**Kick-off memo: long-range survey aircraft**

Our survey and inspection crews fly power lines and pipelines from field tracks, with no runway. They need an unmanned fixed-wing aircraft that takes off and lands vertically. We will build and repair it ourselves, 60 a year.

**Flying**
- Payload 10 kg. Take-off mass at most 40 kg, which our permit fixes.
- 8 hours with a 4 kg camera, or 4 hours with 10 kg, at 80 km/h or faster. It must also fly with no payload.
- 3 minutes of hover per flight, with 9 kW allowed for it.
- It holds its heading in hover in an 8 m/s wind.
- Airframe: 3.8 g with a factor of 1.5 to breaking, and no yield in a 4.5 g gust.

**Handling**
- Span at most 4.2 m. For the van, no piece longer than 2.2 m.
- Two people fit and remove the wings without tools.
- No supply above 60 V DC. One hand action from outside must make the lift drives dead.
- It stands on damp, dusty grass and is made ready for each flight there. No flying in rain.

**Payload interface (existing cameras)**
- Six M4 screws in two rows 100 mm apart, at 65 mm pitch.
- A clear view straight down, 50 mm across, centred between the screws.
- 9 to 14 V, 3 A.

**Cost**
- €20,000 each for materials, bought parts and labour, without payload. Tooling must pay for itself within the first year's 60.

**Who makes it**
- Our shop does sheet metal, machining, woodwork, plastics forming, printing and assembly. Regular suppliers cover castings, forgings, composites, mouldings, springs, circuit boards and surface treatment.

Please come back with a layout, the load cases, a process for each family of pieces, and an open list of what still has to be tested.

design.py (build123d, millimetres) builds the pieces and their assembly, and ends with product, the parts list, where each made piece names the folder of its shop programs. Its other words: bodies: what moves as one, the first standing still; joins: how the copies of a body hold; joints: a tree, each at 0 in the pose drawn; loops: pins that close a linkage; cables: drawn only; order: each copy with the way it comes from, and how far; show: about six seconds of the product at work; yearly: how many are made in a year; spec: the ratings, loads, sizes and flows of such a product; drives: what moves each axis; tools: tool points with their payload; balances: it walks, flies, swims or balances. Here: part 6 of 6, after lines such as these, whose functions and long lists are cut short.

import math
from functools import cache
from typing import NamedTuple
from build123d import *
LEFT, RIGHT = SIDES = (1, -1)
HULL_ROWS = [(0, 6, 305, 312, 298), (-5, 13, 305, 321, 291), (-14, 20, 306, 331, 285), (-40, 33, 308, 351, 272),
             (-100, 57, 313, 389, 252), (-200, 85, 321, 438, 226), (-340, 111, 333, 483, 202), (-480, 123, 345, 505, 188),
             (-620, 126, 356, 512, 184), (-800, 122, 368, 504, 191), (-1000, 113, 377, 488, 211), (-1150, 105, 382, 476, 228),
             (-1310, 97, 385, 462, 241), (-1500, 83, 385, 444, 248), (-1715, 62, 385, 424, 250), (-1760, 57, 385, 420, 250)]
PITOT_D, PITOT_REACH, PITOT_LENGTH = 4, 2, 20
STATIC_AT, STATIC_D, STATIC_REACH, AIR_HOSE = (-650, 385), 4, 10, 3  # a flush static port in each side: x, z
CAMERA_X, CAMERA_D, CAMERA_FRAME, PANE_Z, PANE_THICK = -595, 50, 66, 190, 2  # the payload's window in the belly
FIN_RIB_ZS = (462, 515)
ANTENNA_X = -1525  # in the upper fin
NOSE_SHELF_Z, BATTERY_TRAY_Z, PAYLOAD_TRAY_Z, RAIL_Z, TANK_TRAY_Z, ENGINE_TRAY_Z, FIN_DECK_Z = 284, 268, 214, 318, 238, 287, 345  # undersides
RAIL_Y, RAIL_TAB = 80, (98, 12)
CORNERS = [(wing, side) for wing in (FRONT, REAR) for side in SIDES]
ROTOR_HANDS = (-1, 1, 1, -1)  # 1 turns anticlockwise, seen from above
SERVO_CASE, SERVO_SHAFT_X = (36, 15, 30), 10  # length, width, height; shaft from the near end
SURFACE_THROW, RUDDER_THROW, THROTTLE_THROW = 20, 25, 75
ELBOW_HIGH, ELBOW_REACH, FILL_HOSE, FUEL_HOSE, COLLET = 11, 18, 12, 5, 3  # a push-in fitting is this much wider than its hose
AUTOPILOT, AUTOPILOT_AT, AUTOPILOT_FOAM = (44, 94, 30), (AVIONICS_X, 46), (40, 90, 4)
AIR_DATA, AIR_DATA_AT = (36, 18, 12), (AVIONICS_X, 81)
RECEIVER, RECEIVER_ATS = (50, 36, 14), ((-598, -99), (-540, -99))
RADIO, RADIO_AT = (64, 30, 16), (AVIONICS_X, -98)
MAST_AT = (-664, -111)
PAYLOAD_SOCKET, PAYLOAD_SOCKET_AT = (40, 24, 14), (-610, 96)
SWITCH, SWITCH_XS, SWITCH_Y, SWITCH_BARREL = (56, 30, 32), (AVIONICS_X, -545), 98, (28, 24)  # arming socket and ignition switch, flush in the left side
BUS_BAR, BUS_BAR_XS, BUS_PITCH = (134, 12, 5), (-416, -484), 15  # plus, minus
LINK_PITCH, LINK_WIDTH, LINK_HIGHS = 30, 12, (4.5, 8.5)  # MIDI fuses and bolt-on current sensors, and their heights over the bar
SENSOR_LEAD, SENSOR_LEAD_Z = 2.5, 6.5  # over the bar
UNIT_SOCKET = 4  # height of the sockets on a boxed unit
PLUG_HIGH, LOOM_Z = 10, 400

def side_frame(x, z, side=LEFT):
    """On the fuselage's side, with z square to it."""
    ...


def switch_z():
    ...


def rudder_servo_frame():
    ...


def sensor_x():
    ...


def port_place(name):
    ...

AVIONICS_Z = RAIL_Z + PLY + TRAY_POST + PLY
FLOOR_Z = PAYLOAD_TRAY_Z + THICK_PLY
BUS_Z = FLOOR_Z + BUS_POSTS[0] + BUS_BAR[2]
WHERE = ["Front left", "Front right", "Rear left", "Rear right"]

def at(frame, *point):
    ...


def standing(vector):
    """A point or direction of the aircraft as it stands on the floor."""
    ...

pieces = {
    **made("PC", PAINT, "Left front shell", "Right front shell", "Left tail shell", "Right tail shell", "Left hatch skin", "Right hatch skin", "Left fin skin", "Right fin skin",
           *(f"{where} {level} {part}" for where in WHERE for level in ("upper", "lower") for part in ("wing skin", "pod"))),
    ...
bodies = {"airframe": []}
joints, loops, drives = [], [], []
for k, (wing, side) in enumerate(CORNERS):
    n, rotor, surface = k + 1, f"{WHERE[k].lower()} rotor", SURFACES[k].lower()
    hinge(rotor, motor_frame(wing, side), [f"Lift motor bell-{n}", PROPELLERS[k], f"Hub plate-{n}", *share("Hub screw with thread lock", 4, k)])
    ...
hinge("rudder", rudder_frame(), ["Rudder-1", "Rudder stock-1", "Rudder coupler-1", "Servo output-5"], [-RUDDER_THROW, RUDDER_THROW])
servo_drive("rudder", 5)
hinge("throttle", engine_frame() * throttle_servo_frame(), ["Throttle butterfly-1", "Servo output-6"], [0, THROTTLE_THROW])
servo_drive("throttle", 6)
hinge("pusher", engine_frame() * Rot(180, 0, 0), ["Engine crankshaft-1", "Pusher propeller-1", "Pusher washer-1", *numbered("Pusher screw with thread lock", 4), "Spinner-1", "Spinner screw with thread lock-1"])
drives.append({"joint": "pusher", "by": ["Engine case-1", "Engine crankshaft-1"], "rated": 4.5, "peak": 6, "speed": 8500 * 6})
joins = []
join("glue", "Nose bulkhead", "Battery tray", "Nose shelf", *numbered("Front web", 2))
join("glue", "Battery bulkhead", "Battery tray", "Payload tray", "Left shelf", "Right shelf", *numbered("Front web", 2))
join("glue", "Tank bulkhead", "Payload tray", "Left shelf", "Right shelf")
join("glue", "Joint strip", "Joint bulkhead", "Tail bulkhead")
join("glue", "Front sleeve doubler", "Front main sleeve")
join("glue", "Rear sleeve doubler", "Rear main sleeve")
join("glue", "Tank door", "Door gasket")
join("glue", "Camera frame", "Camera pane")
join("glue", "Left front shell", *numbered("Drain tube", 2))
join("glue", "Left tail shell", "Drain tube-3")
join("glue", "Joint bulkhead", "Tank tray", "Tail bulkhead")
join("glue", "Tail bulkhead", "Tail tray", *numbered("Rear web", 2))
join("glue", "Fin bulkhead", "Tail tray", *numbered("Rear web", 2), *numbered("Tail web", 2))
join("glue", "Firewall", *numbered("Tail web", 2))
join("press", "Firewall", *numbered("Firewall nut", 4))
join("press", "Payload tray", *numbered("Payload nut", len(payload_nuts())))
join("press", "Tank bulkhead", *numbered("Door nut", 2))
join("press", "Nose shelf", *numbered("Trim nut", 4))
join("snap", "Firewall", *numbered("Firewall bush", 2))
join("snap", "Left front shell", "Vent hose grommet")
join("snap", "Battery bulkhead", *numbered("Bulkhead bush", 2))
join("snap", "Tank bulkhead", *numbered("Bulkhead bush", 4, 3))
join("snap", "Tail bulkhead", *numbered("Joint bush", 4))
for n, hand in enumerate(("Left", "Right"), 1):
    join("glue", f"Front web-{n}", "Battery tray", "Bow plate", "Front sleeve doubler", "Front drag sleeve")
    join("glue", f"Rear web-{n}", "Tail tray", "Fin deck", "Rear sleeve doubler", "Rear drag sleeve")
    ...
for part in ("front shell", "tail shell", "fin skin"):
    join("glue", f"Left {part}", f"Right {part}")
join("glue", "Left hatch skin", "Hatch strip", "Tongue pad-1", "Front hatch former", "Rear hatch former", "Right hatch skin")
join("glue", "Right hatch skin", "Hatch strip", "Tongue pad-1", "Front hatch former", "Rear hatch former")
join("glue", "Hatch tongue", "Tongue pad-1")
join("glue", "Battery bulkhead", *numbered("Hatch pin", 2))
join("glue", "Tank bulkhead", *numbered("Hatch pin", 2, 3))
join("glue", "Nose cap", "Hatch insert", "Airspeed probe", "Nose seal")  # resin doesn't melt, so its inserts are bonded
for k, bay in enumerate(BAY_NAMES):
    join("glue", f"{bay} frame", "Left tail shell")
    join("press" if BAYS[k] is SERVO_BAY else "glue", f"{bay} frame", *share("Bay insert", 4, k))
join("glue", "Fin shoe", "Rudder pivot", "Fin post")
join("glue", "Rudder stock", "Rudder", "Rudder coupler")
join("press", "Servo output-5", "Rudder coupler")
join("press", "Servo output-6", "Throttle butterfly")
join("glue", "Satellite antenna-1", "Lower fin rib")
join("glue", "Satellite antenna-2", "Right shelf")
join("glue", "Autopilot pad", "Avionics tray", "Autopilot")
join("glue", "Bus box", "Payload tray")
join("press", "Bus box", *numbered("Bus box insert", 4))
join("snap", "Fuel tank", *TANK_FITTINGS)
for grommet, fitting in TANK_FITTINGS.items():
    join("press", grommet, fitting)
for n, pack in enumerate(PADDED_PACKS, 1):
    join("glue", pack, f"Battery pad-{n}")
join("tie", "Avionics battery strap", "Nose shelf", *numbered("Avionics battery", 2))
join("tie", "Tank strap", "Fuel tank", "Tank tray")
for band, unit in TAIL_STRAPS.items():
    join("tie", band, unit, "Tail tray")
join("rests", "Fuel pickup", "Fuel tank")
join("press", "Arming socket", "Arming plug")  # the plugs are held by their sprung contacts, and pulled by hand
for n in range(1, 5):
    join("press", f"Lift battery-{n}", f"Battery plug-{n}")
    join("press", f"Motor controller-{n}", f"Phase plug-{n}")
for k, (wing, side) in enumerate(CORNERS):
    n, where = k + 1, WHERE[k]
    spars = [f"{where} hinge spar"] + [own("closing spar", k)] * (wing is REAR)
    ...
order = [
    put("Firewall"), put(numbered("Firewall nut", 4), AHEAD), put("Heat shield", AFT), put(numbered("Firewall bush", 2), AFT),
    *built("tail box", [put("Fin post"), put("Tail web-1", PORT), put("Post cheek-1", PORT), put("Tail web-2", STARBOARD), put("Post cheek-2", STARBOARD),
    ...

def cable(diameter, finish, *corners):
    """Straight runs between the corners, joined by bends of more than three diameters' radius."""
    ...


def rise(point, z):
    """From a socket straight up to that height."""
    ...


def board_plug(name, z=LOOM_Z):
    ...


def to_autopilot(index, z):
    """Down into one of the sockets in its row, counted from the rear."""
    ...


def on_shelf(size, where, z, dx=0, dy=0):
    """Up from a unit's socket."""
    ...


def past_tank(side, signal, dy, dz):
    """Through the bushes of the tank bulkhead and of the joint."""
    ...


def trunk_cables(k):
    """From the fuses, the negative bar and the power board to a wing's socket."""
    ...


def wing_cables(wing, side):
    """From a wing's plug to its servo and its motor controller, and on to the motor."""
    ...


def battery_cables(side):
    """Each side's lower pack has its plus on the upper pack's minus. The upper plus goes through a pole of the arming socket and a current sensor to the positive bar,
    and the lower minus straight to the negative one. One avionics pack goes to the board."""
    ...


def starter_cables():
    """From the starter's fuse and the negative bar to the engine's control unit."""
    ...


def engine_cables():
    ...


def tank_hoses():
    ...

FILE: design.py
def air_hoses():
    """Total pressure from the nose, and static pressure from both sides, so that a sideslip evens out."""
    (x, y), z, nose_z = AIR_DATA_AT, AVIONICS_Z + AIR_DATA[2] / 2, HULL_ROWS[0][2]
    left, right = ([at(side_frame(*STATIC_AT, side), 0, 0, -reach) for reach in (STATIC_REACH, STATIC_REACH + 40)] for side in SIDES)
    return [cable(AIR_HOSE, "white", (-PITOT_LENGTH, 0, nose_z), (-30, 0, nose_z), (-52, 26, 314), (-150, 28, 316), (-190, 57, 312), (-290, 57, 312), (-370, 73, z), (-410, 73, z), (-424, y, z),
                  (x + AIR_DATA[0] / 2, y, z)),
            cable(AIR_HOSE, "white", *left, (-520, y + 4, z), (x - AIR_DATA[0] / 2, y + 4, z)),
            cable(AIR_HOSE, "white", *right, (-518, -78, z), (-518, y - 4, z), (x - AIR_DATA[0] / 2, y - 4, z))]


def avionics_cables():
    rudder, level, low, high = rudder_servo_frame(), at(port_place("level"), 0, 4.5, ELBOW_HIGH), LOOM_Z + 16, LOOM_Z + 32
    payload, wall = board_plug("payload", LOOM_Z + 8), SWITCH_Y - SWITCH[1] / 2
    return [cable(3, "red", *board_plug("autopilot", low), *to_autopilot(2, low)),
            cable(4, "grey", *board_plug("signals", low + 8), *to_autopilot(3, low + 8)),
            *(cable(SENSOR_LEAD, "grey", *((sensor_x(), side * y, BUS_Z + SENSOR_LEAD_Z) for y in (BUS_PITCH + LINK_WIDTH / 2, RAIL_Y - 2)), (sensor_x(), side * (RAIL_Y - 2), 349),
                    (-510, side * 67, 349), (-510, side * 67, low + 4 - 4 * k), *to_autopilot(1 - k, low + 4 - 4 * k)) for k, side in enumerate(SIDES[::-1])),
            cable(3, "grey", *on_shelf(RADIO, RADIO_AT, 355), (-480, -48, 355), (-510, -48, 355), (-510, -48, high), *to_autopilot(4, high)),
            *(cable(3, "grey", *on_shelf(RECEIVER, where, 350, 0, 10 - 5 * k), (-528 + 8 * k, -82 - 5 * k, 350), (-514, -38 - 6 * k, 345), (-510, -36 - 5 * k, high + 6 + 6 * k),
                    *to_autopilot(5 + k, high + 6 + 6 * k)) for k, where in enumerate(RECEIVER_ATS)),
            cable(3, "grey", *rise((*AIR_DATA_AT, AVIONICS_Z + AIR_DATA[2] + UNIT_SOCKET), low), *to_autopilot(7, low)),
            cable(3, "grey", level, (level[0], 62, level[2]), (level[0], 86, 430), (level[0], 107, 378), (level[0], 107, 349), (-710, 101, 349), (-640, 101, 349), (-520, 78, 430), (AUTOPILOT_AT[0] + 30, 78, 430), *to_autopilot(9, 430)),
            cable(4, "red", *payload, (-530, *payload[1][1:]), (-556, 62, LOOM_Z + 8), (-556, 66, 358), *on_shelf(PAYLOAD_SOCKET, PAYLOAD_SOCKET_AT, 358, 4, -4)[::-1]),
            cable(3, "grey", *on_shelf(PAYLOAD_SOCKET, PAYLOAD_SOCKET_AT, 351, -4, -4), (-596, 78, 351), (-548, 72, 351), (-548, 72, 436), (AUTOPILOT_AT[0] + 37.5, 72, 436), *to_autopilot(10, 436)),
            cable(3, "red", (-528, wall, switch_z()), (-528, 64, switch_z()), (-524, -53, switch_z()), (-524, -53, LOOM_Z + 8), *board_plug("switch", LOOM_Z + 8)[::-1]),
            cable(3, "grey", *board_plug("tail", 394), (-524, -78, 392), (-560, -92, 378), (-640, -100, 358), *past_tank(RIGHT, True, 3, 3), (-1135, -86, 380), (-1135, -16, 380), (-1280, -16, 380),
                  (-1400, -18, 346), (-1440, -18, 346), (-1470, -18, 332), (-1560, 0, 331), at(rudder, 0, 0, -SERVO_CASE[2] - 26), at(rudder, 0, 0, -SERVO_CASE[2])),
            cable(2.5, "black", (ANTENNA_X, 0, FIN_RIB_ZS[0] - 3), (ANTENNA_X, 0, 412), (-1490, -20, 412), (-1300, -20, 412), (-1142, -20, 390), (-1142, -92, 390), *past_tank(RIGHT, True, 3, -3)[::-1],
                  (-580, -104, 351), *on_shelf(RECEIVER, RECEIVER_ATS[1], 351, 0, -7)[::-1]),
            cable(2, "black", (*MAST_AT, RAIL_Z - 3), (*MAST_AT, 306), (-645, -76, 306), (-645, -76, 346), (-630, -96, 348), *on_shelf(RECEIVER, RECEIVER_ATS[0], 348, 0, 0)[::-1])]


# Rails
#   44.4 V, 210 A in hover, 480 A peak: two series pairs of lift packs, each > its own fused pole of the arming socket > its current sensor > bus bars >
#     a 125 A fuse for each wing > wing connectors > four 120 A controllers. Pulling the arming plug cuts all four lift drives and the starter.
#   44.4 V, 10 A, through a 30 A fuse on the bus bar: the starter drive in the engine control unit.
#   11.1 V, 5 A, 16 A peak: two avionics packs, each fused and joined by diodes on the power board. Once the engine runs, its generator's 13 V
#     come back by the engine loom and a further diode, and the packs stand by.
#   11.1 V, through a 3 A fuse each: the five control servos.
#   11.1 V, 3 A, through a 5 A fuse: the payload socket. Its lead of 2 x 0.5 mm2 and the plugs on it are rated for 5 A.
#   5 V, 2 A, from the board's converter: autopilot, which feeds receivers, radio and sensors.
#   11.1 V, 3 A, through the board's normally-off switch: engine control unit, which feeds the ignition coils, injector, pump and throttle servo.
#     The toggle and the autopilot must both be on; either stops the engine.
# Drives and sensors
#   Each lift motor: three phase wires, with the parking sensor's pair, from a plug under the controller on its beam; its signal comes by the wing's grey loom.
#   Elevator and aileron servos: the same loom. Rudder servo: the tail loom. All looms start at the power board, which takes the autopilot's outputs.
#   Engine: two low-tension leads to the coils on the plugs, the generator and crank sensor loom, the throttle and injector loom, and the pump's lead, all from
#     its control unit. A CAN lead to the autopilot carries the order to start, and brings back speed, temperatures and faults.
#   Each pair of lift packs: volts and amps from its sensor to the autopilot. Each avionics pack: its volts, from the board.
#   Air data sensor, fuel level sensor, both satellite receivers, radio and payload socket: one lead each to the autopilot. Each antenna: a coaxial lead to its receiver.
# Fuel: filler > fill hose > tank > clunk > cock > header tank > filter, pump and regulator > injector. The tank breathes and overflows through its vent
#   and a hose as wide as the fill hose, out of the belly. The filler's spill cup drains through a hose of its own.
# Plugs: each loom's plug on the power board has a latch, and a series and a number of poles that no other has; only the two packs' may change places.
cables = [
    *(run for k in range(4) for run in trunk_cables(k) + wing_cables(*CORNERS[k])),
    *battery_cables(LEFT), *battery_cables(RIGHT),
    *starter_cables(), *engine_cables(), *tank_hoses(), *air_hoses(), *avionics_cables(),
]

LIFT = {f"{where.lower()} rotor": hand for where, hand in zip(WHERE, ROTOR_HANDS)}


def rotors(turns):
    return {name: 360 * turns * hand for name, hand in LIFT.items()}


def controls(pitch, roll, yaw):
    return {"left elevator": pitch * SURFACE_THROW, "right elevator": pitch * SURFACE_THROW,
            "left aileron": roll * SURFACE_THROW, "right aileron": -roll * SURFACE_THROW, "rudder": yaw * RUDDER_THROW}


product = {
    "name": "Tandem-wing hybrid VTOL drone",
    "yearly": 60,
    "pieces": pieces, "bodies": bodies, "joins": joins, "joints": joints, "loops": loops, "drives": drives, "order": order, "cables": cables,
    # With its trim weights it is stable with no payload and any amount of fuel; fuel and payload share what is left of 40 kg
    "tools": [{"on": "Payload tray-1", "at": standing((CAMERA_X, 0, FLOOR_Z)), "payload_kg": 10}],
    "balances": True,
    "show": [{"move": controls(1, 1, 1), "seconds": 0.6}, {"move": controls(-1, -1, -1), "seconds": 0.8}, {"move": controls(0, 0, 0), "seconds": 0.4},
             {"move": rotors(3), "seconds": 1.5, "steady": True},
             {"move": {**rotors(6), "pusher": 1080, "throttle": THROTTLE_THROW}, "seconds": 1.5, "steady": True},
             {"move": {"pusher": 2160, **controls(0.5, 1, 0.5)}, "seconds": 1.4, "steady": True}],
    # Watts and hours are those of hovering on the lift packs; cruise is on petrol, for about ten hours
    "spec": {"size": [3744, 2000, 716], "grams": 22000, "volts": 44.4, "watts": 9000, "run_hours": 0.05},
}
